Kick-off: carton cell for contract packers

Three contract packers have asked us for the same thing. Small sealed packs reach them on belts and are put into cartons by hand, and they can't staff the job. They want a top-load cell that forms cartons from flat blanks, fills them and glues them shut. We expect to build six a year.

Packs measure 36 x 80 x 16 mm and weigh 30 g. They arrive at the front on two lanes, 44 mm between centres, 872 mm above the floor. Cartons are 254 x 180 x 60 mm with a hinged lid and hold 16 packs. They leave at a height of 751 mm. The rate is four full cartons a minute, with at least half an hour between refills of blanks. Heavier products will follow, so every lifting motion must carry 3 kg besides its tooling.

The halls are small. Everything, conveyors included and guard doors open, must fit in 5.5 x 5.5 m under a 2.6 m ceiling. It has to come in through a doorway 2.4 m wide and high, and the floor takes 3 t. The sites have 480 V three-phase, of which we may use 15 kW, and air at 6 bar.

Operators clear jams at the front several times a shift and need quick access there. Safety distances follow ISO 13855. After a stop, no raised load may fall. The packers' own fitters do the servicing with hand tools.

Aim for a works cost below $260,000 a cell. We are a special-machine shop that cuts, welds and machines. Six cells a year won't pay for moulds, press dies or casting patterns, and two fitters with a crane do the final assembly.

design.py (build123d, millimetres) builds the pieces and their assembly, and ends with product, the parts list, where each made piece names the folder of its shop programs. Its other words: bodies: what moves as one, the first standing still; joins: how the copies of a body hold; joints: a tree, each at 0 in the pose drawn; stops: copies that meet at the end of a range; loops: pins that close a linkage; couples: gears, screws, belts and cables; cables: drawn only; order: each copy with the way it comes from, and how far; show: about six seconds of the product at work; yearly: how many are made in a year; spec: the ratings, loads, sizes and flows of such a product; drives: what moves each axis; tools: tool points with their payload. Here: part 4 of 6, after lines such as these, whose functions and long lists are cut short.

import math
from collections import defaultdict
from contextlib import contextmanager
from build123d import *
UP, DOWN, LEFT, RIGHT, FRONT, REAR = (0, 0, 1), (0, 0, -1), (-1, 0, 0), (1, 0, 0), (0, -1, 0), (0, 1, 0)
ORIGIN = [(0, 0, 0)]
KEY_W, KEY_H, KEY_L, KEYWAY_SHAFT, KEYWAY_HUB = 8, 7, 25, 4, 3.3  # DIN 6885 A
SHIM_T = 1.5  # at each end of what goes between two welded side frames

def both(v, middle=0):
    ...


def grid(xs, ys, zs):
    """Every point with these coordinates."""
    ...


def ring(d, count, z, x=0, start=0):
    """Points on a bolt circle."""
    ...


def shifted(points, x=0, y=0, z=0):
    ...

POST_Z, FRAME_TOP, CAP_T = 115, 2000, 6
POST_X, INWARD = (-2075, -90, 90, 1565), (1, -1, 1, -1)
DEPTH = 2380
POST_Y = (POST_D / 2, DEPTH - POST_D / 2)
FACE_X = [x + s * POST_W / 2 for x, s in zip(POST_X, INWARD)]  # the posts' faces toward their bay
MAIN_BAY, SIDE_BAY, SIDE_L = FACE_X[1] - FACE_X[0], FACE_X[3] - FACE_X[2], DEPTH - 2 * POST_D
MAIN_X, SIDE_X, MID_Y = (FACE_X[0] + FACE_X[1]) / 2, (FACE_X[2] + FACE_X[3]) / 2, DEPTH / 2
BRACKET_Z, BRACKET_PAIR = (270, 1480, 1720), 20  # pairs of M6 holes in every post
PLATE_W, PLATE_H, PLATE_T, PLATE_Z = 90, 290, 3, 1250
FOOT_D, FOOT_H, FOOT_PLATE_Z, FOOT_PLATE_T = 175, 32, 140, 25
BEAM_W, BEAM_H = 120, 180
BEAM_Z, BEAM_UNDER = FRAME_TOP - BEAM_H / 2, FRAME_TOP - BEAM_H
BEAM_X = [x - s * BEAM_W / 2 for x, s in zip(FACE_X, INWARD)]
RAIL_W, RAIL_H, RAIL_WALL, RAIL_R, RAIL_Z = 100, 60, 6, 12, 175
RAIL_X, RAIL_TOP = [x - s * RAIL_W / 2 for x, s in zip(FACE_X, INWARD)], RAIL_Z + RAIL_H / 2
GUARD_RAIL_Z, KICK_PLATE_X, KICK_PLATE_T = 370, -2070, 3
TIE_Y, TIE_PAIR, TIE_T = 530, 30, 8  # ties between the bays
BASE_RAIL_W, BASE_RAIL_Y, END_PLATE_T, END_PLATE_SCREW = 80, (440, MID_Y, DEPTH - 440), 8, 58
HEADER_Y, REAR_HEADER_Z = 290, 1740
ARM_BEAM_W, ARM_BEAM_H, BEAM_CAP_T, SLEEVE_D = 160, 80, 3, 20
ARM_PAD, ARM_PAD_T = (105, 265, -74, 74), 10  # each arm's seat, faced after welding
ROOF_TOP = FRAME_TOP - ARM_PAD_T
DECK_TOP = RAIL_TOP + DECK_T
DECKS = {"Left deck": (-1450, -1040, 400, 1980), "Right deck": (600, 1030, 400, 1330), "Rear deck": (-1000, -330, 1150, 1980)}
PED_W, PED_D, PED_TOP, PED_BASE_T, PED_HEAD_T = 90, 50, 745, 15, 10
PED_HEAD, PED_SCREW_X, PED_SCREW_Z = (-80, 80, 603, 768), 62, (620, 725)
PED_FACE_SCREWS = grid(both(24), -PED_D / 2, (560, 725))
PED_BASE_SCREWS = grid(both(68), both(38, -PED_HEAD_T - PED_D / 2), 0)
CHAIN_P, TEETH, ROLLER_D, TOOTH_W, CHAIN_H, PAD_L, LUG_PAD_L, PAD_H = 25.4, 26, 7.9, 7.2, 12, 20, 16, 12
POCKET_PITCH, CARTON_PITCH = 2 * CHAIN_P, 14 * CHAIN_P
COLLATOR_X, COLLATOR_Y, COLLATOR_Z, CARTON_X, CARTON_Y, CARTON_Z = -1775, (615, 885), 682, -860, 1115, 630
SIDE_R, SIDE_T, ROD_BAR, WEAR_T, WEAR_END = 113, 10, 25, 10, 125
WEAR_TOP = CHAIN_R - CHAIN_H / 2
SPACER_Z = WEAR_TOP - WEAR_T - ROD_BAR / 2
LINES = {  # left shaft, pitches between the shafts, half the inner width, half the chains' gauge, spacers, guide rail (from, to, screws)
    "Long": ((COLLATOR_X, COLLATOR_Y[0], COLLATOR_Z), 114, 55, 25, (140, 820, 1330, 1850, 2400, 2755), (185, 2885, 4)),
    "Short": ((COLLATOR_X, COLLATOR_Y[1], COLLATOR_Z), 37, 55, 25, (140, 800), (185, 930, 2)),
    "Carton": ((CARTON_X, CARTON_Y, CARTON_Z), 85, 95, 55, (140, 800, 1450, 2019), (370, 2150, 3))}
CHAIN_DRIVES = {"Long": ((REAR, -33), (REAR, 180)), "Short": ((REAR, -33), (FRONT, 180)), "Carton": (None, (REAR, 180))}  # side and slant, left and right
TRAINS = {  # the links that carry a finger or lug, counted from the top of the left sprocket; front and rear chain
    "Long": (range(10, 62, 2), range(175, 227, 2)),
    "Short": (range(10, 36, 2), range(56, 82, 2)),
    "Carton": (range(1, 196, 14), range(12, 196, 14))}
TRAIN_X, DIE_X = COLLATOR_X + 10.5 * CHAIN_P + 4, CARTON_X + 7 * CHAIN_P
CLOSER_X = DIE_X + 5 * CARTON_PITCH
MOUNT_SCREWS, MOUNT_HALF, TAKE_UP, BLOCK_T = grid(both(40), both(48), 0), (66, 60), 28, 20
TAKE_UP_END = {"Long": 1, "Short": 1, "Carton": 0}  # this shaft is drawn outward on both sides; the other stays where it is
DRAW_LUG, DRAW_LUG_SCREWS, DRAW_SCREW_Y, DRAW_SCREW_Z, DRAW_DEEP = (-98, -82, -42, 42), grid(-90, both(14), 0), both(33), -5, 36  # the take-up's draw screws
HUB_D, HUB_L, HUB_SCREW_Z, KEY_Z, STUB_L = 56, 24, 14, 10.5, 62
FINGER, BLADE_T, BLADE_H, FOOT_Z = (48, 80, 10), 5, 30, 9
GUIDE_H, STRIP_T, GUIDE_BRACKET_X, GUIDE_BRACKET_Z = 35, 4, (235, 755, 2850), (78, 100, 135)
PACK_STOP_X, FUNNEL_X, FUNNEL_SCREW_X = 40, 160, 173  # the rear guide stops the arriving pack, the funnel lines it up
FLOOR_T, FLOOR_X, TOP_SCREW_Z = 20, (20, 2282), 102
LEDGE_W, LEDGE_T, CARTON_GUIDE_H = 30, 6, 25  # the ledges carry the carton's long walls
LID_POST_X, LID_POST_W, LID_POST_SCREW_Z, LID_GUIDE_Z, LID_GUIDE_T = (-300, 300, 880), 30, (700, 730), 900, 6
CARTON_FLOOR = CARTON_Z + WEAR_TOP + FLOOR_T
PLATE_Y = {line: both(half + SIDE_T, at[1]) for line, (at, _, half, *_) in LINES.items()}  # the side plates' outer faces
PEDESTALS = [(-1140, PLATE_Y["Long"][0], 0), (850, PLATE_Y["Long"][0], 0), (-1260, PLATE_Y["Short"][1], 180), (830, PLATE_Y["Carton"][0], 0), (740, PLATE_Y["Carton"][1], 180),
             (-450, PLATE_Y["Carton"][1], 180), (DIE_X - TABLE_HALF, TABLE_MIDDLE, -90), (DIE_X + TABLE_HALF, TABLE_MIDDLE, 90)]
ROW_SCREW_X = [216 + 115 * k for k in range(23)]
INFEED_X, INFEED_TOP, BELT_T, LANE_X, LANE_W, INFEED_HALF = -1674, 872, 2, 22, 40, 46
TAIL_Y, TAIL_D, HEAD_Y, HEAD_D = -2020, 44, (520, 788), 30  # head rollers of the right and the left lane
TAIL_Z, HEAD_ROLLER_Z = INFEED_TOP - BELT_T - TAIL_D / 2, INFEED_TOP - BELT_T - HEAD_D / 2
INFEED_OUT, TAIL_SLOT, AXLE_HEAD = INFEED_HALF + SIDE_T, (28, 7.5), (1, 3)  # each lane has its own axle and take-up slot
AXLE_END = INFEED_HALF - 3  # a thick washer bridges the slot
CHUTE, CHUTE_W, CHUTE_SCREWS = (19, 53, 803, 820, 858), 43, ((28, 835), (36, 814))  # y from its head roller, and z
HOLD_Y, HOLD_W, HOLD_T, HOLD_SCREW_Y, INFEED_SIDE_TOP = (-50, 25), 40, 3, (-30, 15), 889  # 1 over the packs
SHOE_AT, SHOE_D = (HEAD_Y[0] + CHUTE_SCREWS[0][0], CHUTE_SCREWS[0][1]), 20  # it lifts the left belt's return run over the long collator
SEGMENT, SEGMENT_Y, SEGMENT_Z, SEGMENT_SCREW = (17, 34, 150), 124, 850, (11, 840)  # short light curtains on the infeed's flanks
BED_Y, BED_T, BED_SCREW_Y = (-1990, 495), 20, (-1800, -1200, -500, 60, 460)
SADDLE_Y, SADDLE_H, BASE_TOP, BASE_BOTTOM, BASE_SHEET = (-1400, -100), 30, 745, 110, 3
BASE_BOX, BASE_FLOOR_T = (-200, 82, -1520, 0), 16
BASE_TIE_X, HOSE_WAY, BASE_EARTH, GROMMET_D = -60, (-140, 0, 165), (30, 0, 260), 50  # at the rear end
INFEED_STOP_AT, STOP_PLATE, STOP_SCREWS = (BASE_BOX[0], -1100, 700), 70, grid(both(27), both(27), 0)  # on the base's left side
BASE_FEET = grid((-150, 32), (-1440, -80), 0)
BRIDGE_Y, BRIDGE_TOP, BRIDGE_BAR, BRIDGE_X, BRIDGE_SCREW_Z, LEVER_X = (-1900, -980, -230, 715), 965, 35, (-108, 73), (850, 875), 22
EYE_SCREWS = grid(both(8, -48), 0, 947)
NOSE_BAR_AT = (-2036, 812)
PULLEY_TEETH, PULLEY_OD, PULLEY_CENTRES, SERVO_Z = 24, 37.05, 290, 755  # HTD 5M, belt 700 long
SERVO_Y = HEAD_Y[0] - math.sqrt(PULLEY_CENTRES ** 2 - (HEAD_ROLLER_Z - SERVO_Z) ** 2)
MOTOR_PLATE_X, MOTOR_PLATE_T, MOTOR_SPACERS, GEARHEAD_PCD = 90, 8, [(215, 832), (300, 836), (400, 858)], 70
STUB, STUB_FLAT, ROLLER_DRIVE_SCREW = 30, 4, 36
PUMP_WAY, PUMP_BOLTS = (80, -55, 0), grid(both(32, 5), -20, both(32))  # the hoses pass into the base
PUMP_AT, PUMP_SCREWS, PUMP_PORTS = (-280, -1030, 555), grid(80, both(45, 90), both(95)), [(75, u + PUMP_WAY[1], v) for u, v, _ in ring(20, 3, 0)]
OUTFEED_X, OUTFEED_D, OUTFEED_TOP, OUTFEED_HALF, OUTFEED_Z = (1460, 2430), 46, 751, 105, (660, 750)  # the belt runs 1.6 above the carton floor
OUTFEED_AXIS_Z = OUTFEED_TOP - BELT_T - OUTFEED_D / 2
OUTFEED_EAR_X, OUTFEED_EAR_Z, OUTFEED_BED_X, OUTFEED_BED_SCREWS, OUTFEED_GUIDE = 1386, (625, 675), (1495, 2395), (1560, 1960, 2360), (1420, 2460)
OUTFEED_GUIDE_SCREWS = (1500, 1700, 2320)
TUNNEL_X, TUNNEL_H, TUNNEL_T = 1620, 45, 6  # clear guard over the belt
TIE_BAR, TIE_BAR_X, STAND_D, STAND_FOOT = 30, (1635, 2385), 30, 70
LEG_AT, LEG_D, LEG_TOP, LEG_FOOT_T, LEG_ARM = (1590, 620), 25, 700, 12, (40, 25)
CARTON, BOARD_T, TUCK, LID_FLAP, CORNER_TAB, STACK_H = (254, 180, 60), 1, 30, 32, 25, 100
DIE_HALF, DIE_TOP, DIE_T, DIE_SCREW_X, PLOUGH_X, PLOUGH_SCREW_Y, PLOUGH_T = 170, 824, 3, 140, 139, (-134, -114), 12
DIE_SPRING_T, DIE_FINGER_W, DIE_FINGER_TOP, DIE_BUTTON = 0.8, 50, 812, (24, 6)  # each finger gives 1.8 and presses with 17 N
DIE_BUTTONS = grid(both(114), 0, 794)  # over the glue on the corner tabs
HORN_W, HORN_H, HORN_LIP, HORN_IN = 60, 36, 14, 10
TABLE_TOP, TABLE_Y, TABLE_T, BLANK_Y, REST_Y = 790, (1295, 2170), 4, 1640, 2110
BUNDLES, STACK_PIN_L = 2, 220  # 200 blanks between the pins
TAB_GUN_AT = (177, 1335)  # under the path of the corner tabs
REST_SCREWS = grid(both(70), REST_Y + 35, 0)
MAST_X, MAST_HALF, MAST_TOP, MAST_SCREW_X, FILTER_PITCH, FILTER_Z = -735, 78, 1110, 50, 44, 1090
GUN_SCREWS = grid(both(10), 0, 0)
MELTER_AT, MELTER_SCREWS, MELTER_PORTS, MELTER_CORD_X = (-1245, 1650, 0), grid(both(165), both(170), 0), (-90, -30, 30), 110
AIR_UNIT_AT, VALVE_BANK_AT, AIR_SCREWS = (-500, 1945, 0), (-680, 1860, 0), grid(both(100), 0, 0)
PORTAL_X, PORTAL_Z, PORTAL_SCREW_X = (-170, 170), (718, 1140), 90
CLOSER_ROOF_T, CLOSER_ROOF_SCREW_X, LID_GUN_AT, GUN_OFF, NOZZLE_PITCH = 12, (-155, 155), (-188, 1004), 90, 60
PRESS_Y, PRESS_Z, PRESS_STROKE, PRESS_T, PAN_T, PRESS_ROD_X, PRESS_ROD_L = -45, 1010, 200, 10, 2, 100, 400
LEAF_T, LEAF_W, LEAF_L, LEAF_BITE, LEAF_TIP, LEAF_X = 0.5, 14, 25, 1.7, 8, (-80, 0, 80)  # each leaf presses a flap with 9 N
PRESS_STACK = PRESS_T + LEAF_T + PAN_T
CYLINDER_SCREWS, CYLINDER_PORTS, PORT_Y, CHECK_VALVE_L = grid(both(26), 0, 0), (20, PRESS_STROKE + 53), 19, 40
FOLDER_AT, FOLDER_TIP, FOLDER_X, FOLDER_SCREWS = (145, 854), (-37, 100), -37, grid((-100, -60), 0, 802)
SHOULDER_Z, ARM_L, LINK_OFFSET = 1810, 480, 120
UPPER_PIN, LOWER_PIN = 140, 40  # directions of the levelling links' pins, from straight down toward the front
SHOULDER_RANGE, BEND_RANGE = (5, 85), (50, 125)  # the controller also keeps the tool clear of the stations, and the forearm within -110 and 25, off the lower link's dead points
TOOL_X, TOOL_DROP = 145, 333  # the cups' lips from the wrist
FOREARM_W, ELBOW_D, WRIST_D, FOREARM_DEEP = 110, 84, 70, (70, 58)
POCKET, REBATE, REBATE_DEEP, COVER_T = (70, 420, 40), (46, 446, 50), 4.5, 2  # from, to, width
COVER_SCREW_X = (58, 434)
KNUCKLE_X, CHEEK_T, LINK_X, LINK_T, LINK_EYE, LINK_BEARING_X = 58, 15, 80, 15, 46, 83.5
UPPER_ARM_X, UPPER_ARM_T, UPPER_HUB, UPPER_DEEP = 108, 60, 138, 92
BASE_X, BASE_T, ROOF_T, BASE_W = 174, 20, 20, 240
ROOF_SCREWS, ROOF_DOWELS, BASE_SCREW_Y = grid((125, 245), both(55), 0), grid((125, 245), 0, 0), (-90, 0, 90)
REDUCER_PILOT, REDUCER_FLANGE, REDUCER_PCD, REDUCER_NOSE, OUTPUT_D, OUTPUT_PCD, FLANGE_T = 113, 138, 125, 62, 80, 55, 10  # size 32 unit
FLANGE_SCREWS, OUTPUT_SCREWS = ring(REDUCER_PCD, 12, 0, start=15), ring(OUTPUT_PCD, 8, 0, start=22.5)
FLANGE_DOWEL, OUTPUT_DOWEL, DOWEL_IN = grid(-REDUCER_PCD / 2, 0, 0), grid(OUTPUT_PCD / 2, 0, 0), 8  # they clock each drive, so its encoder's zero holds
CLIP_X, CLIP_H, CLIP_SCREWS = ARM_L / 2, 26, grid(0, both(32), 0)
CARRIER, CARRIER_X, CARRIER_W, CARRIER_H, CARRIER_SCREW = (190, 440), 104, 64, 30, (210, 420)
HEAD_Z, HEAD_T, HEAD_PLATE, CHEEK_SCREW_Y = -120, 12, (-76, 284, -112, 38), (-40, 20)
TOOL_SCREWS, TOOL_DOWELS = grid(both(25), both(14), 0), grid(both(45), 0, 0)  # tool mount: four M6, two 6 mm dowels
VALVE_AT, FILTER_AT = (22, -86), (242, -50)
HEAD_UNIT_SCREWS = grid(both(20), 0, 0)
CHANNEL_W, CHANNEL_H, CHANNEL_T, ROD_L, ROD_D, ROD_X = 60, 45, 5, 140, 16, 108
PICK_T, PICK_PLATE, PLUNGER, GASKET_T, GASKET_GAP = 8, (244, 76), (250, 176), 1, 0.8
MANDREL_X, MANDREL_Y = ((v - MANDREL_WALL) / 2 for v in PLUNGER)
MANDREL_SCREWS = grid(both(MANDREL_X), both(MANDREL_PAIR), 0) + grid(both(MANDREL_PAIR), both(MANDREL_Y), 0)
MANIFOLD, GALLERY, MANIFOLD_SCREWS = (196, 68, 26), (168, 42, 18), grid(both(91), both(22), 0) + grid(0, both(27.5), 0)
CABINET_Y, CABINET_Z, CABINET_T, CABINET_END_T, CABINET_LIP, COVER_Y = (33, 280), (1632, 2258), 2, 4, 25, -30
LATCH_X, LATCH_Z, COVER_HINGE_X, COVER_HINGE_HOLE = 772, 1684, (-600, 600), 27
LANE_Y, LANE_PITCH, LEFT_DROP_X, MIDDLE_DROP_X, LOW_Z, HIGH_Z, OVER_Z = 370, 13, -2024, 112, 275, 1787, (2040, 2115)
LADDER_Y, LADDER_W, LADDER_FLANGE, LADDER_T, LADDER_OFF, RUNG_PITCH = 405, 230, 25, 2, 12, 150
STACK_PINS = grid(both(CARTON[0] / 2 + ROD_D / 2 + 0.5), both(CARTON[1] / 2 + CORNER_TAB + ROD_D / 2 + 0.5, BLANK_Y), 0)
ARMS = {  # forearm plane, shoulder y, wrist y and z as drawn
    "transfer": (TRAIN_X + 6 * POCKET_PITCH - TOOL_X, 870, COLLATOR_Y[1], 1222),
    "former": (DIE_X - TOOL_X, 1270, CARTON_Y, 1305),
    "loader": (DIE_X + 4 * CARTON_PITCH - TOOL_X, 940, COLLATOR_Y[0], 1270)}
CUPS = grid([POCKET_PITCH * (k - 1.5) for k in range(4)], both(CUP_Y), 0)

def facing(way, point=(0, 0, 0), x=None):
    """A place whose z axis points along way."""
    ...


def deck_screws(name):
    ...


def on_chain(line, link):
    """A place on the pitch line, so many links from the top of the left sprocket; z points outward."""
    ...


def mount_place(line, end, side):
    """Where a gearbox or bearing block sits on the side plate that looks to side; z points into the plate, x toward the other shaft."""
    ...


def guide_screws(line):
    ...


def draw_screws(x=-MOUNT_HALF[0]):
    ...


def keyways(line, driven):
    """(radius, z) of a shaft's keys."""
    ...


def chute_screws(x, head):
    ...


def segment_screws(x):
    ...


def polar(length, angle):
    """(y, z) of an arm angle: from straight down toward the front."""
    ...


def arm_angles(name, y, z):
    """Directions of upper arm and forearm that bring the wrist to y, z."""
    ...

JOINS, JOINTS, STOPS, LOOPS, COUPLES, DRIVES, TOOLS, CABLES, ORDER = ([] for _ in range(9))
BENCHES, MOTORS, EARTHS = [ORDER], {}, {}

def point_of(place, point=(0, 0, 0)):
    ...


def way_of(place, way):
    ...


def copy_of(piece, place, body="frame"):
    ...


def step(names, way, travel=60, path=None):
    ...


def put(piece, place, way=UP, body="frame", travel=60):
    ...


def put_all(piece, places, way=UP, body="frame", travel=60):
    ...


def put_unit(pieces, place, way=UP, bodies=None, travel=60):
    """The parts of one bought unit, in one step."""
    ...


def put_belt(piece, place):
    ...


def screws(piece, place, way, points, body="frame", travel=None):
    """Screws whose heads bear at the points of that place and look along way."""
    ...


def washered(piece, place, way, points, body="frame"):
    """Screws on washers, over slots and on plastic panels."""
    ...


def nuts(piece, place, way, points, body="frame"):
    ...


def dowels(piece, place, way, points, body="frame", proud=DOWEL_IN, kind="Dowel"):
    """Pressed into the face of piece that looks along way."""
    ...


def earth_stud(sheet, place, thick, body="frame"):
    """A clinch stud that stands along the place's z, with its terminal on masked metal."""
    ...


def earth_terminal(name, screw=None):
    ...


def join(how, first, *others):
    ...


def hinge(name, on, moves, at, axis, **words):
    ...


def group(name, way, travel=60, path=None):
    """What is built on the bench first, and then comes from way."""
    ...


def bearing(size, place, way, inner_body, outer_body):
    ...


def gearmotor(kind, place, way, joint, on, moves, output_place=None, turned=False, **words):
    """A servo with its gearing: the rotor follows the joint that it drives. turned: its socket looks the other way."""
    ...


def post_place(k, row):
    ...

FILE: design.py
def side_frame(k):
    """Two posts, a beam and a rail, MIG welded."""
    turn, posts = Rot(Z=90 - 90 * INWARD[k]), []
    for row in (0, 1):
        with group(f"post {k + 1}.{row + 1}", REAR):
            post = put("Left post" if k == row or (k, row) == (3, 1) else "Post" if k > 1 else "Right post", post_place(k, row))
            join("weld", post, put("Foot plate", post_place(k, row) * Pos(Z=FOOT_PLATE_Z), DOWN))
            join("weld", post, put("Swivel cap" if (k, row) == (1, 0) else "Post cap", post_place(k, row) * Pos(Z=FRAME_TOP - CAP_T)))
        posts.append(post)
        if row == 0:
            members = [put("Side beam", Pos(BEAM_X[k], MID_Y, BEAM_Z) * turn, REAR), put("Side rail", Pos(RAIL_X[k], MID_Y, RAIL_Z) * turn, REAR)]
            if k == 0:
                members.append(put("Guard rail", Pos(FACE_X[0] - BEAM_W + RAIL_H / 2, MID_Y, GUARD_RAIL_Z), REAR))
                join("weld", put("Kick plate", Pos(KICK_PLATE_X, MID_Y), REAR), *members[1:])
            if k in (0, 2):
                x = LEFT_DROP_X - LADDER_OFF if k == 0 else MIDDLE_DROP_X + LADDER_OFF
                join("weld", put("Cable ladder", Pos(x, LADDER_Y, RAIL_TOP) * Rot(Z=90 * k), RIGHT), *members[:2])
    for post in posts:
        join("weld", post, *members)
    return posts[1], members[0]


def bay(left, right):
    with group(f"side frame {left + 1}", UP):
        left_post, left_beam = side_frame(left)
    if left == 0:
        headers = [put("Main header", Pos(MAIN_X, POST_Y[1], REAR_HEADER_Z), RIGHT)]
    else:
        headers = put_all("Side header", [Pos(SIDE_X, HEADER_Y, BEAM_Z), Pos(SIDE_X, DEPTH - HEADER_Y, BEAM_Z) * Rot(Z=180)], RIGHT)
    with group(f"side frame {right + 1}", RIGHT):
        right_post, right_beam = side_frame(right)
    for header in headers:
        join("weld", header, *((left_post, right_post) if left == 0 else (left_beam, right_beam)))
    for name in ("transfer", "former") if left == 0 else ("loader",):
        piece, middle, length, users = ("Side arm beam", SIDE_X, SIDE_BAY, [name]) if left else ("Main arm beam", MAIN_X, MAIN_BAY, ["transfer", "former"])
        y = ARMS[name][1]
        place = Pos(middle, y, FRAME_TOP + ARM_BEAM_H / 2)
        with group(f"{name} beam", UP):
            beam = put(piece, place)
            join("weld", beam, *put_all("Beam sleeve", [Pos(*q) for user in users for q in shifted(ROOF_SCREWS, ARMS[user][0], y, FRAME_TOP)], travel=90))
            join("weld", beam, *put_all("Arm pad", [Pos(ARMS[user][0], y, ROOF_TOP) for user in users], DOWN))
            for way in (LEFT, RIGHT):
                join("weld", beam, put("Beam cap", place * facing(way, (way[0] * (length / 2 + BEAM_W), 0, 0)), way))
        join("weld", beam, left_beam, right_beam)
    for k in (left, right):
        for row in (0, 1):
            with group(f"foot {k + 1}.{row + 1}", DOWN):
                put_unit(["Foot disc", "Foot stud"], post_place(k, row))
                put("Foot nut", post_place(k, row) * Pos(Z=FOOT_PLATE_Z - 12))


def lay_frame():
    with group("main bay", UP):
        bay(0, 1)
    with group("side bay", RIGHT):
        bay(2, 3)
    for piece, xs, z in (("Upper tie", BEAM_X, FRAME_TOP), ("Lower tie", RAIL_X, RAIL_TOP)):
        for y in both(TIE_Y, MID_Y):
            put(piece, Pos(0, y, z))
            screws("Cap screw M6x16", Pos(), UP, grid(xs[1:3], both(TIE_PAIR, y), z + TIE_T))
    for piece, middle, length, rows in (("Main base rail", MAIN_X, MAIN_BAY, BASE_RAIL_Y), ("Side base rail", SIDE_X, SIDE_BAY, BASE_RAIL_Y[:2])):
        for y in rows:
            ends = [Pos(middle, y, RAIL_Z) * Rot(Z=turn) * Pos(SHIM_T - length / 2) for turn in (0, 180)]
            with group(f"{piece.lower()} at {y:.0f}", UP, 70):
                rail = put(piece, Pos(middle, y, RAIL_Z))
                for end in ends:
                    join("weld", rail, put("Rail end plate", end, way_of(end, LEFT)))
            for end in ends:
                put_all("Shim", [end * facing(LEFT, q) for q in grid(0, both(END_PLATE_SCREW), 0)])
                screws("Cap screw M6x16", end, RIGHT, grid(END_PLATE_T, both(END_PLATE_SCREW), 0))
    for name, (x0, _, y0, _) in DECKS.items():
        put(name, Pos(x0, y0, RAIL_TOP))
        screws("Cap screw M6x20", Pos(Z=DECK_TOP), UP, deck_screws(name))
    for name, k in (("main bay", 0), ("side bay", 3)):
        EARTHS[name] = "frame", Pos(BEAM_X[k], MID_Y - TIE_Y - TIE_PAIR, FRAME_TOP) * Rot(Z=-90)
        earth_terminal(name, "Cap screw M6x10")


def pedestal(k):
    x, y, turn = PEDESTALS[k]
    place, middle = Pos(x, y) * Rot(Z=turn), -PED_HEAD_T - PED_D / 2
    with group(f"pedestal {k + 1}", UP):
        base = put("Pedestal base", place * Pos(Z=DECK_TOP))
        tube = put("Pedestal tube", place * Pos(0, middle, DECK_TOP + PED_BASE_T))
        join("weld", tube, base, put("Pedestal cap", place * Pos(0, middle, PED_TOP)), put("Pedestal head", place, way_of(place, REAR)))
    screws("Cap screw M10x25", place * Pos(Z=DECK_TOP + PED_BASE_T), UP, PED_BASE_SCREWS)
    screws("Button screw M6x10", place * Pos(Y=middle), FRONT, PED_FACE_SCREWS)


def pedestal_screws(*numbers, sheet=0):
    for x, y, turn in (PEDESTALS[k] for k in numbers):
        place = Pos(x, y) * Rot(Z=turn)
        screws("Cap screw M8x25" if sheet else "Cap screw M8x18", place, FRONT, grid(both(PED_SCREW_X), -PED_HEAD_T, PED_SCREW_Z), travel=90)
        if sheet:
            nuts("Lock nut M8", place, REAR, grid(both(PED_SCREW_X), sheet, PED_SCREW_Z))


SIDE_PLATES = {FRONT: "front plate", REAR: "rear plate"}


def shaft_name(line, end):
    return f"{line.lower()} {('left', 'right')[end]} shaft"


def shaft_support(line, end, side):
    """The gearbox or the bearing block on one side of a shaft, and its take-up."""
    origin, drive, shaft = Pos(*LINES[line][0]), CHAIN_DRIVES[line][end], shaft_name(line, end)
    place, rings = origin * mount_place(line, end, side), []
    if drive and drive[0] == side:
        name = "carton transport" if line == "Carton" else f"{line.lower()} collator chain {end + 1}"
        hinge(name, "frame", shaft, point_of(place), REAR)
        gearmotor("Chain drive", place, side, name, "frame", shaft, facing((0, -side[1], 0), point_of(place)), turned=drive == (REAR, 180))
        washered("Cap screw M8x20", place, DOWN, shifted(MOUNT_SCREWS, z=-FLANGE_T))
    else:
        with group(f"{shaft} {SIDE_PLATES[side]} block", side):
            holder = put("Bearing block", place)
            inner, outer = bearing(6205, place * Pos(Z=-15), way_of(place, UP), shaft, "frame")
            join("press", holder, outer)
        washered("Button screw M8x30", place, DOWN, shifted(MOUNT_SCREWS, z=-BLOCK_T))
        rings.append(inner)
    if end == TAKE_UP_END[line]:
        put("Draw lug", place, side)
        screws("Button screw M6x30", place, DOWN, shifted(DRAW_LUG_SCREWS, z=-BLOCK_T))
        screws("Cap screw M5x50", place, LEFT, draw_screws(DRAW_LUG[0]))
    return rings


def shaft_with_sprockets(line, end):
    """On a collator the left shaft drives the front chain and the right shaft the rear chain; the other sprocket idles."""
    (x, y, z), run, _, gauge, *_ = LINES[line]
    drive, body, wheels = CHAIN_DRIVES[line][end], shaft_name(line, end), []
    inward = -drive[0][1] if drive else -1
    place = facing((0, inward, 0), (x + end * run * CHAIN_P, y, z))
    key = lambda radius, along: put("Key", place * facing(RIGHT, (radius - KEYWAY_SHAFT, 0, along), UP), RIGHT, body)
    with group(body + " with sprockets", FRONT, 80):
        shaft = put("Collator shaft" if line != "Carton" else "Carton drive shaft" if drive else "Carton tail shaft", place, UP, body)
        for k, side in enumerate((FRONT, REAR)):
            sign = side[1] * inward
            wheel = place * Pos(Z=sign * gauge) * Rot(X=90 - 90 * sign)
            if line == "Carton" or k == end:
                key(15, sign * (gauge + KEY_Z))
                wheels.append(put("Sprocket", wheel, side, body, 150))
                screws("Set screw M6x12", wheel, REAR, grid(0, 27, HUB_SCREW_Z), body)
            else:
                idler = f"{line.lower()} {('left', 'right')[end]} idler"
                wheels.append(put_unit(["Idler sprocket", "Idler sprocket ring"], wheel, side, [idler, body], 150)[0])
                screws("Set screw M6x6", wheel, REAR, grid(0, 21, HUB_SCREW_Z + 4), body)
                hinge(idler, "frame", idler, point_of(wheel), REAR)
        if drive:
            key(*keyways(line, True)[2])
    return shaft, wheels


def lay_chain_conveyor(line):
    at, run, half, gauge, spacers, _ = LINES[line]
    origin, rings, shafts, wheels = Pos(*at), {}, {}, {}
    put(f"{line} rear plate", origin * Pos(Y=half + SIDE_T))
    put_all("Carton spacer" if line == "Carton" else "Collator spacer", [origin * Pos(*q) for q in grid(spacers, 0, both(SPACER_Z))], FRONT)
    screws("Button screw M8x25", origin, REAR, grid(spacers, half + SIDE_T, both(SPACER_Z)))
    put(f"{line} wear deck", origin * Pos(Z=WEAR_TOP))
    if line != "Carton":
        screws("Flat screw M5x20", origin, UP, grid(spacers, 0, WEAR_TOP))
    if line == "Long":
        put("Long wear deck", origin * Rot(X=180) * Pos(Z=WEAR_TOP), DOWN)
        screws("Flat screw M5x20", origin, DOWN, grid(spacers, 0, -WEAR_TOP))
    for end in (0, 1):
        rings[end] = shaft_support(line, end, REAR)
        shafts[end], wheels[end] = shaft_with_sprockets(line, end)
    put(f"{line} front plate", origin * Pos(Y=-half), FRONT, travel=80)
    screws("Button screw M8x25", origin, FRONT, grid(spacers, -half - SIDE_T, both(SPACER_Z)))
    if line == "Long":
        screws("Button screw M4x20", origin, FRONT, grid(ROW_SCREW_X, -half - SIDE_T, both(WEAR_TOP - WEAR_T / 2)))
    if line == "Carton":
        put("Carton floor", origin * Pos(Z=WEAR_TOP + FLOOR_T))
        screws("Flat screw M5x40", origin, UP, grid(spacers, 0, WEAR_TOP + FLOOR_T))
    for end in (0, 1):
        join("press", shafts[end], *rings[end], *shaft_support(line, end, FRONT))
    for k, which in enumerate(("front", "rear")):
        chain = put_belt(f"{line} {which} chain", origin * Pos(Y=both(gauge)[k]))
        if line != "Carton":
            COUPLES.append({"follows": f"{line.lower()} {('right', 'left')[k]} idler", "drive": f"{line.lower()} collator chain {k + 1}", "between": [wheels[1 - k][k], wheels[k][k]], "belt": chain})
        else:
            if k == 0:
                hinge("carton tail", "frame", shaft_name(line, 0), at, REAR)
            COUPLES.append({"follows": "carton tail", "drive": "carton transport", "between": [wheels[0][k], wheels[1][k]], "belt": chain})
        runs = defaultdict(list)
        for link in TRAINS[line][k]:
            pad = origin * on_chain(line, link + 0.5) * Pos(Z=FOOT_Z)
            runs[tuple(way_of(pad, UP))].append(pad)
        for way, pads in runs.items():
            if line == "Carton":
                put_all("Carton lug", [pad * Pos(Y=both(gauge)[k]) for pad in pads], way, travel=20)
                put_all("Cap screw M4x16", [pad * Pos(0, both(gauge)[k], 14) for pad in pads], way, travel=50)
            else:
                put_all("Pocket finger", [pad * Rot(Z=180 * k) for pad in pads], way, travel=20)
                put_all("Flat screw M4x12", [pad * Pos(0, both(gauge)[k], FINGER[2]) for pad in pads], way, travel=20)
    edges, high = both(half + SIDE_T / 2), SIDE_R + {"Long": STRIP_T, "Short": 0, "Carton": LEDGE_T}[line]
    if line == "Long":
        put_all("Wear strip", [origin * Pos(0, y, SIDE_R) for y in edges])
    if line == "Carton":
        for piece, z in (("Carton ledge", SIDE_R), ("Carton guide", high)):
            put_all(piece, [origin * Pos(0, edges[0], z), origin * Pos(sum(LINES[line][5][:2]), edges[1], z) * Rot(Z=180)])
        screws("Button screw M5x45", origin, UP, grid(guide_screws(line), edges, high + CARTON_GUIDE_H))
    else:
        for which, y in zip(("front", "rear"), edges):
            put(f"{line} {which} guide", origin * Pos(0, y, high))
        if line == "Long":  # the brackets line the front guide up before it is screwed down
            put_all("Guide bracket", [origin * Pos(x, -half - SIDE_T) for x in GUIDE_BRACKET_X], FRONT)
            screws("Button screw M5x14", origin, FRONT, grid(GUIDE_BRACKET_X, -half - SIDE_T - 6, GUIDE_BRACKET_Z))
        put("Pack funnel", origin * Pos(0, edges[0], SIDE_R))
        screws("Button screw M5x50", origin, UP, grid(FUNNEL_SCREW_X, edges[0], SIDE_R + GUIDE_H))
        screws("Button screw M5x50", origin, UP, grid(guide_screws(line), edges, high + GUIDE_H))


def roller_bearing(plate, place, half, side, body):
    """A 6900, set with retaining compound flush with the inner face of a side plate."""
    inner, outer = bearing(6900, place * Pos(Z=half if side > 0 else -half - 6), way_of(place, (0, 0, -side)), body, "frame")
    join("glue", plate, outer)
    return inner


def small_foot(name, place, under):
    with group(name, DOWN):
        put("Small foot", place)
        put("Small foot nut", place * Pos(Z=under - 8))


def tie_plate():
    return Pos(INFEED_X + BASE_TIE_X, BASE_RAIL_Y[0] - BASE_RAIL_W / 2, RAIL_Z) * Rot(Z=-90)

def lay_infeeds():
    origin, (_, _, y0, y1) = Pos(INFEED_X), BASE_BOX
    floor, stop = put("Infeed floor", origin), origin * facing(LEFT, INFEED_STOP_AT)
    front = put("Infeed end", origin * Pos(Y=y0 + BASE_SHEET))
    with group("infeed rear end with tie", UP):
        rear = put("Infeed rear end", origin * Pos(Y=y1))
        earth_stud(rear, origin * facing(REAR, plus(BASE_EARTH, (0, -BASE_SHEET, 0)), DOWN), BASE_SHEET)
        tie = put("Infeed tie", origin * Pos(BASE_TIE_X, y1, RAIL_Z), REAR)
        join("weld", tie, rear, put("Infeed tie plate", tie_plate(), REAR))
    wall = put("Infeed wall", origin, RIGHT)
    with group("infeed cover with nuts", UP, path=[[-20, 0, 20], [0, 0, 60]]):
        cover = put("Infeed cover", origin)
        join("press", cover, *nuts("Clinch nut M6", origin, DOWN, grid(both(15), SADDLE_Y, BASE_TOP - BASE_SHEET)),
             *nuts("Clinch nut M6", origin * Pos(*PUMP_AT), RIGHT, shifted(PUMP_SCREWS, BASE_SHEET)), *nuts("Clinch nut M4", stop, DOWN, shifted(STOP_SCREWS, z=-BASE_SHEET)))
    for sheet in (wall, cover):
        join("weld", sheet, floor, front, rear)
    join("weld", wall, cover)
    for k, foot in enumerate(BASE_FEET):
        small_foot(f"infeed foot {k + 1}", origin * Pos(*foot), BASE_BOTTOM - BASE_FLOOR_T)
    put("Base grommet", origin * facing(REAR, HOSE_WAY), REAR, travel=20)
    put("Base grommet", origin * facing(LEFT, plus(PUMP_AT, PUMP_WAY)), LEFT, travel=20)
    earth_terminal(rear)
    with group("infeed stop button", LEFT):
        put("Stop plate", stop)
        put("Stop button", stop * Pos(Z=PLATE_T), LEFT)
        put("Panel nut", stop, RIGHT)
    screws("Button screw M4x10", stop, UP, shifted(STOP_SCREWS, z=PLATE_T))
    put_unit(["Pump motor", "Pump housing"], origin * Pos(*PUMP_AT), LEFT)
    screws("Cap screw M6x16", origin * Pos(*PUMP_AT) * Pos(-6), LEFT, PUMP_SCREWS)
    put_all("Infeed saddle", [origin * Pos(0, y, BASE_TOP) for y in SADDLE_Y])
    screws("Cap screw M6x40", origin, UP, grid(both(15), SADDLE_Y, BASE_TOP + SADDLE_H))
    heads, tail = [origin * facing(RIGHT, (0, y, HEAD_ROLLER_Z)) for y in HEAD_Y], origin * facing(RIGHT, (0, TAIL_Y, TAIL_Z))
    names, rings = ("first infeed", "second infeed"), {}
    for side, way in ((-1, LEFT), (1, RIGHT)):
        with group(f"infeed side {side + 2}", way):
            plate = put("Infeed side plate", origin * Pos(INFEED_HALF if side > 0 else -INFEED_OUT))
            rings[side] = [roller_bearing(plate, head, INFEED_HALF, side, name + " head") for head, name in zip(heads, names)]
            head = HEAD_Y[side < 0]
            put("Pack chute", origin * Pos(INFEED_HALF - CHUTE_W if side > 0 else -INFEED_HALF, head), (-side, 0, 0))
            screws("Button screw M4x20", origin, way, chute_screws(side * INFEED_OUT, head))
            if side < 0:
                put("Return shoe", origin * facing(RIGHT, (-INFEED_HALF, *SHOE_AT)), RIGHT)
                screws("Button screw M4x20", origin, way, [(-INFEED_OUT, *SHOE_AT)])
            put("Pack hold down", origin * Pos(side * (INFEED_OUT - HOLD_W / 2), head, INFEED_SIDE_TOP))
            screws("Button screw M4x12", origin * Pos(Y=head), UP, grid(side * (INFEED_HALF + SIDE_T / 2), HOLD_SCREW_Y, INFEED_SIDE_TOP + HOLD_T))
            put("Curtain segment", origin * Pos(side * INFEED_OUT, SEGMENT_Y) * Rot(Z=90 - 90 * side), way)
            screws("Cap screw M4x25", origin, way, segment_screws(side * (INFEED_OUT + SEGMENT[0])))
        screws("Button screw M6x25", origin, way, grid(side * INFEED_OUT, SADDLE_Y, BASE_TOP + SADDLE_H / 2))
        if side < 0:
            put("Infeed bed", origin * Pos(Z=INFEED_TOP - BELT_T), RIGHT)
            put("Nose bar", origin * Pos(0, *NOSE_BAR_AT), RIGHT)
            rollers = [put(piece, head, RIGHT, name + " head") for piece, head, name in zip(("First head roller", "Second head roller"), heads, names)]
            idlers = []
            for lane, name in zip((RIGHT, LEFT), names):
                place = facing(lane, point_of(tail))
                with group(name + " tail with axle", UP):
                    put("Infeed axle", place)
                    idlers.append(put_unit(["Infeed idler", "Infeed idler hub"], place, lane, [name + " tail", "frame"])[0])
                put("Axle washer", place * Pos(Z=AXLE_END))
            belts = [put_belt("First infeed belt", origin * Pos(LANE_X)), put_belt("Second infeed belt", origin * Pos(-LANE_X))]
        screws("Button screw M6x25", origin, way, grid(side * INFEED_OUT, BED_SCREW_Y, INFEED_TOP - BELT_T - BED_T / 2))
        washered("Cap screw M6x30", origin, way, grid(side * INFEED_OUT, TAIL_Y, TAIL_Z))
        screws("Cap screw M5x20", origin, way, [(side * INFEED_OUT, *NOSE_BAR_AT)])
    for k, name in enumerate(names):
        join("press", rollers[k], rings[-1][k], rings[1][k])
        hinge(name + " head" * (k == 0), "frame", name + " head", point_of(heads[k]), LEFT)
        hinge(name + " tail", "frame", name + " tail", point_of(tail), LEFT)
        COUPLES.append({"follows": name + " tail", "drive": name + " head" * (k == 0), "between": [idlers[k], rollers[k]], "belt": belts[k]})
    servo = origin * facing(RIGHT, (0, SERVO_Y, SERVO_Z))
    driven = put("Roller pulley", heads[0] * Pos(Z=INFEED_OUT + 2), RIGHT, names[0] + " head")
    screws("Set screw M5x8", heads[0], RIGHT, [(STUB_FLAT + 8, 0, INFEED_OUT + 6)], names[0] + " head")
    put_all("Motor spacer", [origin * facing(RIGHT, (INFEED_OUT, *q)) for q in MOTOR_SPACERS], RIGHT)
    hinge(names[0], "frame", "infeed gearhead shaft", point_of(servo * Pos(Z=MOTOR_PLATE_X)), LEFT)
    with group("infeed drive", RIGHT):
        flange = servo * Pos(Z=MOTOR_PLATE_X + MOTOR_PLATE_T)
        put("Motor plate", origin * Pos(MOTOR_PLATE_X))
        gearmotor("Infeed drive", flange, RIGHT, names[0], "frame", "infeed gearhead shaft")
        BENCHES[-1][-1]["put"].append(copy_of("Infeed drive adapter", flange))
        screws("Button screw M6x20", flange, DOWN, ring(GEARHEAD_PCD, 4, -MOTOR_PLATE_T, start=65))
        driver = put("Motor pulley", servo * Pos(Z=INFEED_OUT + 2), LEFT, "infeed gearhead shaft")
        screws("Set screw M5x6", servo, RIGHT, [(12, 0, INFEED_OUT + 6)], "infeed gearhead shaft")
    washered("Cap screw M6x50", origin, RIGHT, [(MOTOR_PLATE_X + MOTOR_PLATE_T, *q) for q in MOTOR_SPACERS])
    # The toothed belt is laid over both pulleys as the plate goes on, not threaded afterwards
    COUPLES.append({"follows": names[0] + " head", "drive": names[0], "between": [driven, driver], "belt": put_belt("Timing belt", origin * Pos(INFEED_OUT + 20))})
    with group("lane guide with bridges", UP, 100):
        join("weld", put("Lane guide", origin), *put_all("Guide hanger", [origin * Pos(Y=y) for y in BRIDGE_Y]))
        put_all("Bridge", [origin * Pos(Y=y) for y in BRIDGE_Y], REAR)
        put_all("Clamp lever", [origin * Pos(LEVER_X, y, BRIDGE_TOP + 3) * Rot(Z=170) for y in BRIDGE_Y])
    screws("Cap screw M5x60", origin, LEFT, grid(BRIDGE_X[0], BRIDGE_Y, BRIDGE_SCREW_Z[0]))
    screws("Cap screw M5x25", origin, RIGHT, grid(BRIDGE_X[1], BRIDGE_Y, BRIDGE_SCREW_Z))
    for piece, y in (("Gap eye", BRIDGE_Y[2]), ("Photo eye", BRIDGE_Y[3])):
        put(piece, origin * Pos(Y=y - 5), FRONT)
        screws("Cap screw M4x20", origin, FRONT, shifted(EYE_SCREWS, y=y - 19))


def roller_drive(place, name):
    gearmotor("Roller drive", place, way_of(place, UP), name, "frame", name + " head", turned=name == "outfeed")
    screws("Cap screw M5x16", place, UP, grid(both(ROLLER_DRIVE_SCREW), 0, 8))


def lay_outfeed():
    origin, out, rings = Pos(Y=CARTON_Y), OUTFEED_HALF + SIDE_T, []
    tail, head = (origin * facing(REAR, (x, 0, OUTFEED_AXIS_Z)) for x in OUTFEED_X)
    with group("outfeed", RIGHT):
        for side, way in ((-1, FRONT), (1, REAR)):
            with group(f"outfeed side {side + 2}", way):
                rings.append(roller_bearing(put("Outfeed side plate", origin * Pos(Y=out if side > 0 else -OUTFEED_HALF)), head, OUTFEED_HALF, side, "outfeed head"))
            if side < 0:
                put("Outfeed bed", origin * Pos(Z=OUTFEED_TOP - BELT_T), REAR)
                put("Outfeed tie bar", origin * Pos(TIE_BAR_X[0], 0, OUTFEED_Z[0]), REAR)
                stand = origin * Pos(TIE_BAR_X[1])
                with group("outfeed stand with bar", REAR):
                    put("Outfeed stand", stand)
                    small_foot("outfeed foot", stand, STAND_FOOT)
                    put("Outfeed tie bar", origin * Pos(TIE_BAR_X[1], 0, OUTFEED_Z[0]))
                    screws("Flat screw M8x45", stand, UP, grid(0, 0, OUTFEED_Z[0] + TIE_BAR))
                roller = put("Outfeed head roller", head, REAR, "outfeed head")
                put("Outfeed axle", tail, REAR)
                idler = put_unit(["Outfeed idler", "Outfeed idler hub"], tail, REAR, ["outfeed tail", "frame"], 220)[0]
                belt = put_belt("Outfeed belt", origin)
            screws("Cap screw M5x20", origin, way, grid(OUTFEED_BED_SCREWS, side * out, OUTFEED_TOP - BELT_T - 10))
            screws("Button screw M5x20", origin, way, grid([x for m in TIE_BAR_X for x in both(8, m)], side * out, OUTFEED_Z[0] + TIE_BAR / 2))
            washered("Cap screw M6x25", origin, way, grid(OUTFEED_X[0], side * out, OUTFEED_AXIS_Z))
        join("press", roller, *rings)
        hinge("outfeed", "frame", "outfeed head", point_of(head), REAR)
        hinge("outfeed tail", "frame", "outfeed tail", point_of(tail), REAR)
        COUPLES.append({"follows": "outfeed tail", "drive": "outfeed", "between": [idler, roller], "belt": belt})
        roller_drive(head * Pos(Z=out), "outfeed")
        edges = both(OUTFEED_HALF + SIDE_T / 2)
        put_all("Outfeed guide", [origin * Pos(0, y, OUTFEED_Z[1]) for y in edges])
        top = OUTFEED_Z[1] + GUIDE_H
        screws("Button screw M5x50", origin, UP, grid(OUTFEED_GUIDE_SCREWS[0], edges, top))
        put_all("Tunnel side", [origin * Pos(0, y, top) for y in edges])
        put("Tunnel roof", origin * Pos(Z=top + TUNNEL_H))
        washered("Cap screw M5x100", origin, UP, grid(OUTFEED_GUIDE_SCREWS[1:], edges, top + TUNNEL_H + TUNNEL_T))
    for way in (FRONT, REAR):
        screws("Cap screw M6x20", origin, way, grid(OUTFEED_EAR_X, way[1] * out, OUTFEED_EAR_Z))
    foot = Pos(*LEG_AT, RAIL_TOP)
    with group("outfeed leg", RIGHT, path=[[260, 0, 0], [0, -1400, 0]]):
        put("Leg foot", foot)
        put("Outfeed leg", foot * Pos(Z=LEG_FOOT_T))
        screws("Flat screw M8x30", foot, DOWN, ORIGIN)
        put("Leg arm", Pos(*LEG_AT, OUTFEED_Z[0]))
        put("Clamp lever", facing(FRONT, (LEG_AT[0], LEG_AT[1] - LEG_D / 2 - 14, OUTFEED_Z[0] - LEG_ARM[1] / 2), (0.87, 0, -0.5)), FRONT)
    for at in grid(RAIL_X[3], both(TIE_PAIR, MID_Y - TIE_Y), RAIL_TOP + LEG_FOOT_T):
        step([copy_of("Cap screw M6x20", Pos(*at))], UP, path=[[0, 0, 60], [0, 200, 0], [400, 0, 0]])
    screws("Cap screw M6x35", origin, DOWN, grid(LEG_AT[0], edges, OUTFEED_Z[0] - LEG_ARM[1]))


def lay_glue_mast():
    place = Pos(MAST_X, COLLATOR_Y[0] + LINES["Long"][2] + SIDE_T)
    put("Glue mast", place, REAR)
    screws("Button screw M6x20", place, REAR, grid(both(MAST_SCREW_X), SIDE_T, COLLATOR_Z + TOP_SCREW_Z))
    for k in (-1, 0, 1):
        put("Glue filter", place * Pos(k * FILTER_PITCH, SIDE_T, FILTER_Z), REAR)
        screws("Cap screw M5x20", place, FRONT, shifted(GUN_SCREWS, k * FILTER_PITCH, 0, FILTER_Z))


def lay_die():
    place, half, screw_z = Pos(DIE_X, CARTON_Y), LINES["Carton"][2], CARTON_Z + TOP_SCREW_Z
    for name, turned, lower in (("front", place, "Die plough"), ("rear", place * Rot(Z=180), "Horn spacer")):
        spring = turned * Pos(Y=-half)
        with group(name + " die spring with buttons", UP):
            put("Die spring", spring)
            put_all("Die button", [spring * facing(REAR, q) for q in shifted(DIE_BUTTONS, y=DIE_SPRING_T)], way_of(turned, REAR))
            nuts("Lock nut M5", spring, FRONT, DIE_BUTTONS)
        step([copy_of("Die wall", turned)], UP, path=[[0, 8 * way_of(turned, REAR)[1], 0], [0, 0, 120]])
        washered("Button screw M6x25", turned, FRONT, grid(both(DIE_SCREW_X), -half - SIDE_T, screw_z))
        nuts("Lock nut M6", turned, REAR, grid(both(DIE_SCREW_X), DIE_SPRING_T + DIE_T - half, screw_z))
        put_all(lower, [turned * Pos(x, 0, DIE_TOP) for x in both(PLOUGH_X)])
        put_all("Tab horn", [turned * Pos(x, 0, DIE_TOP + PLOUGH_T) for x in both(PLOUGH_X + HORN_W / 2 - HORN_IN)])
        screws("Button screw M5x25", turned, UP, grid(both(PLOUGH_X), PLOUGH_SCREW_Y, DIE_TOP + PLOUGH_T + DIE_T))
        nuts("Lock nut M5", turned, DOWN, grid(both(PLOUGH_X), PLOUGH_SCREW_Y, DIE_TOP - DIE_T))


def lay_lid_guide():
    rear = Pos(Y=PLATE_Y["Carton"][1])
    put_all("Lid post", [rear * Pos(x) for x in LID_POST_X], REAR)
    screws("Button screw M6x20", rear, REAR, grid(LID_POST_X, SIDE_T, LID_POST_SCREW_Z))
    put("Lid guide", Pos(0, CARTON_Y, LID_GUIDE_Z))
    screws("Button screw M5x20", rear, UP, grid([x for m in LID_POST_X for x in both(8, m)], SIDE_T / 2, LID_GUIDE_Z + LID_GUIDE_T))


def lay_closer():
    place, out = Pos(CLOSER_X, CARTON_Y), LINES["Carton"][2] + SIDE_T
    for piece, way, y in (("Closer portal", FRONT, -out), ("Folder portal", REAR, out + SIDE_T)):
        put(piece, place * Pos(Y=y), way)
        washered("Button screw M6x22", place, way, grid(both(PORTAL_SCREW_X), way[1] * (out + SIDE_T), CARTON_Z + TOP_SCREW_Z))
    gun = place * Pos(LID_GUN_AT[0], -out, LID_GUN_AT[1])
    put_all("Gun spacer", [gun * facing(REAR, q) for q in GUN_SCREWS], REAR, travel=20)
    put("Lid gun", gun * Pos(Y=GUN_OFF), LEFT)
    screws("Cap screw M5x110", gun, FRONT, shifted(GUN_SCREWS, y=-SIDE_T))
    folder, body = place * Pos(0, *FOLDER_AT), "lid folder"
    with group("lid folder unit", REAR):
        parts = put_unit(["Folder actuator", "Folder vane"], folder, UP, ["frame", body])
        put("Folder arm", folder * Pos(FOLDER_X), RIGHT, body)
        screws("Cap screw M4x14", folder, RIGHT, grid(FOLDER_X + 8, both(12), 0), body)
        put("Folder bar", folder * facing(RIGHT, (FOLDER_X + 8, *FOLDER_TIP)), RIGHT, body)
        screws("Cap screw M5x20", folder, LEFT, [(FOLDER_X, *FOLDER_TIP)], body)
    screws("Cap screw M6x16", place, REAR, shifted(FOLDER_SCREWS, y=out + SIDE_T + 8))
    hinge(body, "frame", body, point_of(folder * Pos(FOLDER_X - 20)), RIGHT, range=[0, 90])
    DRIVES.append({"joint": body, "by": parts, "rated": 3, "peak": 3.5, "speed": 300})
    top, press, body = place * Pos(0, PRESS_Y, PORTAL_Z[1] + CLOSER_ROOF_T), place * Pos(0, PRESS_Y, PRESS_Z), "lid press"
    with group("lid press unit", UP, 200):
        join("press", put("Closer roof", place * Pos(Z=PORTAL_Z[1])), *put_all("Guide bush", [top * Pos(x) for x in both(PRESS_ROD_X)]))
        parts = put_unit(["Press cylinder", "Press piston"], top, UP, ["frame", body], 150)
        screws("Cap screw M6x20", top, UP, shifted(CYLINDER_SCREWS, z=8))
        put("Check valve", top * facing(REAR, (0, PORT_Y, CYLINDER_PORTS[0]), LEFT), REAR)
        put_all("Press rod", [press * Pos(x, 0, PRESS_STACK) for x in both(PRESS_ROD_X)], UP, body, 170)
        put("Tucker pan", press * Pos(Z=PRESS_T + LEAF_T), DOWN, body)
        put("Tucker spring", press * Pos(Z=PRESS_T), DOWN, body)
        put("Press plate", press, DOWN, body)
        screws("Flat screw M6x25", press, DOWN, grid((-PRESS_ROD_X, 0, PRESS_ROD_X), 0, 0), body)
    screws("Cap screw M6x25", place, UP, grid(CLOSER_ROOF_SCREW_X, both(out + SIDE_T / 2), PORTAL_Z[1] + CLOSER_ROOF_T))
    JOINTS.append({"name": body, "type": "slide", "on": "frame", "moves": body, "at": point_of(top), "axis": DOWN, "range": [0, PRESS_STROKE]})
    STOPS.extend({"joint": body, "at": at, "between": parts[::-1]} for at in (0, PRESS_STROKE))
    DRIVES.append({"joint": body, "by": parts, "rated": 295, "peak": 295, "speed": 500})


def tab_guns():
    return [Pos(DIE_X + side * TAB_GUN_AT[0], TAB_GUN_AT[1], TABLE_TOP + GUN_OFF) * Rot(Z=90 - 90 * side) for side in (-1, 1)]


def lay_magazine():
    for piece, at, points in (("Glue melter", MELTER_AT, MELTER_SCREWS), ("Air unit", AIR_UNIT_AT, AIR_SCREWS), ("Valve bank", VALVE_BANK_AT, AIR_SCREWS)):
        put(piece, Pos(*at) * Pos(Z=DECK_TOP))
        screws("Cap screw M6x16", Pos(*at) * Pos(Z=DECK_TOP + 6), UP, points)
    top = Pos(DIE_X, 0, TABLE_TOP)
    with group("magazine", UP, 200):
        put("Magazine table", Pos(DIE_X))
        put_all("Stack pin", [top * Pos(*q) for q in STACK_PINS])
        washered("Cap screw M5x20", top, DOWN, shifted(STACK_PINS, z=-TABLE_T))
        put("Back rest", top)
        screws("Button screw M6x16", top, UP, shifted(REST_SCREWS, z=TABLE_T))
        nuts("Lock nut M6", top, DOWN, shifted(REST_SCREWS, z=-TABLE_T))
        for gun in tab_guns():
            put_all("Gun spacer", [gun * Pos(0, y, -GUN_OFF) for y in both(10)])
            put("Tab gun", gun)
            screws("Cap screw M5x110", gun, DOWN, grid(0, both(10), -GUN_OFF - TABLE_T))
    pedestal_screws(6, 7, sheet=TABLE_T)


def lay_goods():
    top = Pos(DIE_X, 0, TABLE_TOP)
    under = "Magazine table-1"
    join("rests", put("Blank stack", top * Pos(0, REST_Y, CARTON[1] / 2 + CARTON[2]) * Rot(X=90), travel=150), under)
    for k in range(BUNDLES):
        bundle = put("Blank stack", top * Pos(0, BLANK_Y, k * STACK_H), travel=STACK_PIN_L + 10 - k * STACK_H)
        join("rests", bundle, under)
        under = bundle
    for x in (DIE_X + k * CARTON_PITCH for k in (1, 2, 3, 4)):
        aside = math.copysign(30, 450 - x)
        carton, = step([copy_of("Carton", Pos(x, CARTON_Y, CARTON_FLOOR))], UP, path=[[0, 0, 170], [aside, 0, 0], [0, 500, 0], [round(450 - x - aside), 0, 0], [0, 1000, 0]])
        join("rests", carton, "Carton floor-1")
    for pack in put_all("Pack", [Pos(INFEED_X - LANE_X, y, INFEED_TOP) for y in (-1960, -1620, -1330)], travel=20):
        join("rests", pack, "Second infeed belt-1")


def link_place(x, at, angle):
    """A link that starts at (y, z) and points along the arm angle."""
    return facing(RIGHT, (x, *at), (0, *polar(1, angle)))


def arm_points(name):
    _, y, *wrist = ARMS[name]
    upper, lower = arm_angles(name, *wrist)
    return (y, SHOULDER_Z), plus((y, SHOULDER_Z), polar(ARM_L, upper)), wrist, upper, lower


def plus(a, b):
    return tuple(u + v for u, v in zip(a, b))


def vacuum_head(label, plate, place, body):
    with group(label, DOWN):
        manifold = place * Pos(Z=-PICK_T - GASKET_GAP)
        put("Manifold", manifold, UP, body)
        put_all("Suction cup", [manifold * Pos(x, y, -MANIFOLD[2]) for x, y, _ in CUPS], DOWN, body)
        put("Manifold gasket", place * Pos(Z=-PICK_T), UP, body)
        put(plate, place, UP, body)
        screws("Cap screw M5x20", place, UP, MANIFOLD_SCREWS, body)
        put("Vacuum fitting", place, UP, body)
        if plate == "Plunger":
            put_all("Mandrel end", [place * Pos(x, 0, -PICK_T) * Rot(Z=90) for x in both(MANDREL_X)], DOWN, body)
            put_all("Mandrel side", [place * Pos(0, y, -PICK_T) for y in both(MANDREL_Y)], DOWN, body)
            screws("Cap screw M5x20", place, UP, MANDREL_SCREWS, body)
    screws("Cap screw M5x20", place, DOWN, grid(both(ROD_X), 0, -PICK_T), body)


def levelling_link(label, x, start, angle, first_body, second_body):
    place, rings = link_place(x + LINK_X, start, angle), []
    link = put("Link", place, RIGHT, label)
    for along, body in ((0, first_body), (ARM_L, second_body)):
        inner, outer = bearing(6201, place * Pos(along, 0, LINK_BEARING_X - LINK_X), RIGHT, body, label)
        join("press", link, outer)
    put("Cable chain", place, RIGHT, label)
    screws("Button screw M5x25", place, DOWN, grid(CARRIER_SCREW, 0, 0), label)

def lay_arm(name):
    x = ARMS[name][0]
    shoulder, elbow, wrist, upper, lower = arm_points(name)
    upper_arm, forearm, knuckle, head, top_link, low_link = (f"{name} {part}" for part in ("upper arm", "forearm", "knuckle", "head", "upper link", "lower link"))
    level = lambda dx, at: facing(RIGHT, (x + dx, *at))
    pins = [plus(at, polar(LINK_OFFSET, angle)) for at, angle in ((shoulder, UPPER_PIN), (elbow, UPPER_PIN), (elbow, LOWER_PIN), (wrist, LOWER_PIN))]
    hinge(f"{name} shoulder", "frame", upper_arm, (x + BASE_X, *shoulder), LEFT, range=[round(a - upper, 1) for a in SHOULDER_RANGE])
    hinge(f"{name} elbow", upper_arm, forearm, (x + UPPER_ARM_X, *elbow), RIGHT, range=[round(a - upper + lower, 1) for a in BEND_RANGE])
    hinge(f"{name} wrist", forearm, head, (x, *wrist), RIGHT)
    hinge(knuckle, forearm, knuckle, (x + KNUCKLE_X + CHEEK_T / 2, *elbow), RIGHT)
    pin_x = x + LINK_BEARING_X + 5
    hinge(top_link, "frame", top_link, (pin_x, *pins[0]), RIGHT)
    hinge(low_link, knuckle, low_link, (pin_x, *pins[2]), RIGHT)
    LOOPS.extend([{"between": [top_link, knuckle], "at": [pin_x, *pins[1]], "axis": RIGHT}, {"between": [low_link, head], "at": [pin_x, *pins[3]], "axis": RIGHT}])
    roof, plate = Pos(x, shoulder[0], ROOF_TOP), Pos(x, wrist[0], wrist[1] + HEAD_Z)
    with group(f"{name} arm", DOWN, path=[[0, 0, -25], [0, (1850 if x > 0 else 1950) - shoulder[0], 0]]):
        base = put("Shoulder plate", level(BASE_X, shoulder))
        dowels(put("Arm roof", roof), roof, UP, ROOF_DOWELS)
        screws("Flat screw M10x40", roof, UP, grid(BASE_X + BASE_T / 2, BASE_SCREW_Y, 0))
        drive = level(BASE_X + BASE_T, shoulder)
        dowels(base, drive, UP, FLANGE_DOWEL, kind="Diamond dowel")
        clocked = link_place(x + BASE_X + BASE_T, shoulder, upper)
        gearmotor("Arm drive", drive, RIGHT, f"{name} shoulder", "frame", upper_arm, clocked, brake=True)
        screws("Cap screw M6x25", drive, UP, shifted(FLANGE_SCREWS, z=FLANGE_T))
        place = link_place(x + UPPER_ARM_X, shoulder, upper)
        drive = place * Pos(ARM_L, 0, UPPER_ARM_T)
        with group(f"{name} upper arm with dowels", LEFT):  # dowels are pressed into the links on the bench, never through a reducer's bearing
            link = put("Upper arm", place, LEFT, upper_arm)
            dowels(link, clocked, UP, shifted(OUTPUT_DOWEL, z=-REDUCER_NOSE), upper_arm)
            dowels(link, drive, UP, FLANGE_DOWEL, upper_arm, kind="Diamond dowel")
        screws("Cap screw M8x35", place, DOWN, OUTPUT_SCREWS, upper_arm)
        clocked = link_place(x + UPPER_ARM_X + UPPER_ARM_T, elbow, lower)
        gearmotor("Arm drive", drive, RIGHT, f"{name} elbow", upper_arm, forearm, clocked, turned=True, brake=True)
        screws("Cap screw M6x25", drive, UP, shifted(FLANGE_SCREWS, z=FLANGE_T), upper_arm)
        put("Twin clip", place * Pos(CLIP_X, 0, UPPER_ARM_T), RIGHT, upper_arm)
        screws("Cap screw M5x35", place, UP, shifted(CLIP_SCREWS, CLIP_X, z=UPPER_ARM_T + CLIP_H), upper_arm)
        place = link_place(x, elbow, lower)
        with group(f"{name} elbow joint", LEFT):
            ring_place = level(KNUCKLE_X + CHEEK_T - 10, elbow)
            knuckle_plate = put("Knuckle", level(KNUCKLE_X, elbow), RIGHT, knuckle)
            inner, outer = put_unit(["Knuckle bearing inner ring", "Knuckle bearing outer ring"], ring_place, RIGHT, [forearm, knuckle])
            join("press", knuckle_plate, outer)
            hub = put("Elbow hub", place * Pos(Z=FOREARM_W / 2), RIGHT, forearm)
            join("press", hub, inner)
            dowels(hub, clocked, UP, shifted(OUTPUT_DOWEL, z=-REDUCER_NOSE), forearm)
            dowels(hub, place, DOWN, shifted(OUTPUT_DOWEL, z=FOREARM_W / 2), forearm)
        with group(f"{name} forearm with bearings", LEFT):
            beam = put("Forearm", place, RIGHT, forearm)
            put("Wrist spacer", place * Pos(ARM_L, 0, 12 - FOREARM_W / 2), RIGHT, head, 110)
            for side in (place, place * Rot(X=180)):
                way = way_of(side, UP)
                join("press", beam, bearing(6004, side * Pos(ARM_L, 0, FOREARM_W / 2 - 12), way, head, forearm)[1])
                put("Forearm cover", side * Pos(Z=FOREARM_W / 2 - REBATE_DEEP), way, forearm)
                screws("Button screw M4x10", side, UP, grid(COVER_SCREW_X, 0, FOREARM_W / 2 - REBATE_DEEP + COVER_T), forearm)
        screws("Cap screw M8x160", place, DOWN, shifted(OUTPUT_SCREWS, z=13 - FOREARM_W / 2), forearm)
        put("Wrist washer", level(FOREARM_W / 2, wrist), RIGHT, head)
        put("Wrist washer", level(-KNUCKLE_X, wrist), LEFT, head)
        with group(f"{name} head with units", DOWN, 80):
            flange = put("Head plate", plate, UP, head)
            put_all("Cheek", [level(dx, wrist) for dx in (KNUCKLE_X, -KNUCKLE_X - CHEEK_T)], UP, head)
            screws("Flat screw M6x25", plate, DOWN, grid(both(KNUCKLE_X + CHEEK_T / 2), CHEEK_SCREW_Y, -HEAD_T), head)
            put_unit(["Head valve", "Head valve plugs"], plate * Pos(*VALVE_AT), UP, [head] * 2)
            put_unit(["Vacuum filter head", "Vacuum filter bowl"], plate * Pos(*FILTER_AT), UP, [head] * 2)
            screws("Flat screw M5x20", plate, DOWN, [q for at in (VALVE_AT, FILTER_AT) for q in shifted(HEAD_UNIT_SCREWS, *at, -HEAD_T)], head)
            for point, kind in zip(shifted(TOOL_DOWELS, TOOL_X, 0, -HEAD_T), ("Dowel", "Diamond dowel")):
                dowels(flange, plate, DOWN, [point], head, CHANNEL_T, kind)
        put("Wrist pin", level(-KNUCKLE_X - CHEEK_T, wrist), LEFT, head, 150)
        put("End washer", level(KNUCKLE_X + CHEEK_T, wrist), RIGHT, head, 20)
        screws("Button screw M8x16", level(KNUCKLE_X + CHEEK_T + 3, wrist), UP, ORIGIN, head)
        for pin, body in zip(pins[2:], (knuckle, head)):
            put("Link spacer", level(KNUCKLE_X + CHEEK_T, pin), RIGHT, body, 20)
        with group(top_link + " with chain", FRONT, 250):
            levelling_link(top_link, x, pins[0], upper, "frame", knuckle)
            put("Link spacer", level(KNUCKLE_X + CHEEK_T, pins[1]), LEFT, knuckle, 20)
            put("Long link spacer", level(LINK_BEARING_X + 10, pins[0]), RIGHT, travel=20)
        with group(low_link + " with chain", RIGHT, 20):
            levelling_link(low_link, x, pins[2], lower, knuckle, head)
        put("Long shoulder screw", facing(LEFT, (x + LINK_BEARING_X, *pins[0])), LEFT, "frame", 110)
        for pin, body in zip(pins[1:], (knuckle, knuckle, head)):
            put("Shoulder screw", level(LINK_BEARING_X + 10, pin), RIGHT, body, 40)
        tool, heads = plate * Pos(TOOL_X, 0, -HEAD_T), both(CARTON_PITCH / 2) if name == "transfer" else [0]
        rods = grid([u for m in heads for u in both(ROD_X, m)], 0, 0)
        with group(f"{name} tool beam", DOWN):
            put("Wide tool beam" if name == "transfer" else "Short tool beam", tool, UP, head)
            put_all("Tool rod", [tool * Pos(u, 0, -CHANNEL_T - ROD_L) for u, _, _ in rods], DOWN, head)
            screws("Flat screw M5x16", tool, UP, rods, head)
        screws("Cap screw M6x16", tool, DOWN, shifted(TOOL_SCREWS, z=-CHANNEL_T), head)
        for k, m in enumerate(heads):
            vacuum_head(f"{name} vacuum head {k + 1}", "Plunger" if name == "former" else "Pick plate", tool * Pos(m, 0, -CHANNEL_T - ROD_L), head)
    screws("Cap screw M10x110", roof, UP, shifted(ROOF_SCREWS, z=ARM_PAD_T + ARM_BEAM_H))
    TOOLS.append({"on": flange, "at": [x + TOOL_X, wrist[0], wrist[1] - TOOL_DROP], "payload_kg": 3})


def hinge_nuts(side):
    return grid([x for m in COVER_HINGE_X for x in both(BRACKET_PAIR, m)], CABINET_Y[0] - 1 + side * COVER_HINGE_HOLE, CABINET_Z[1] - CABINET_T)
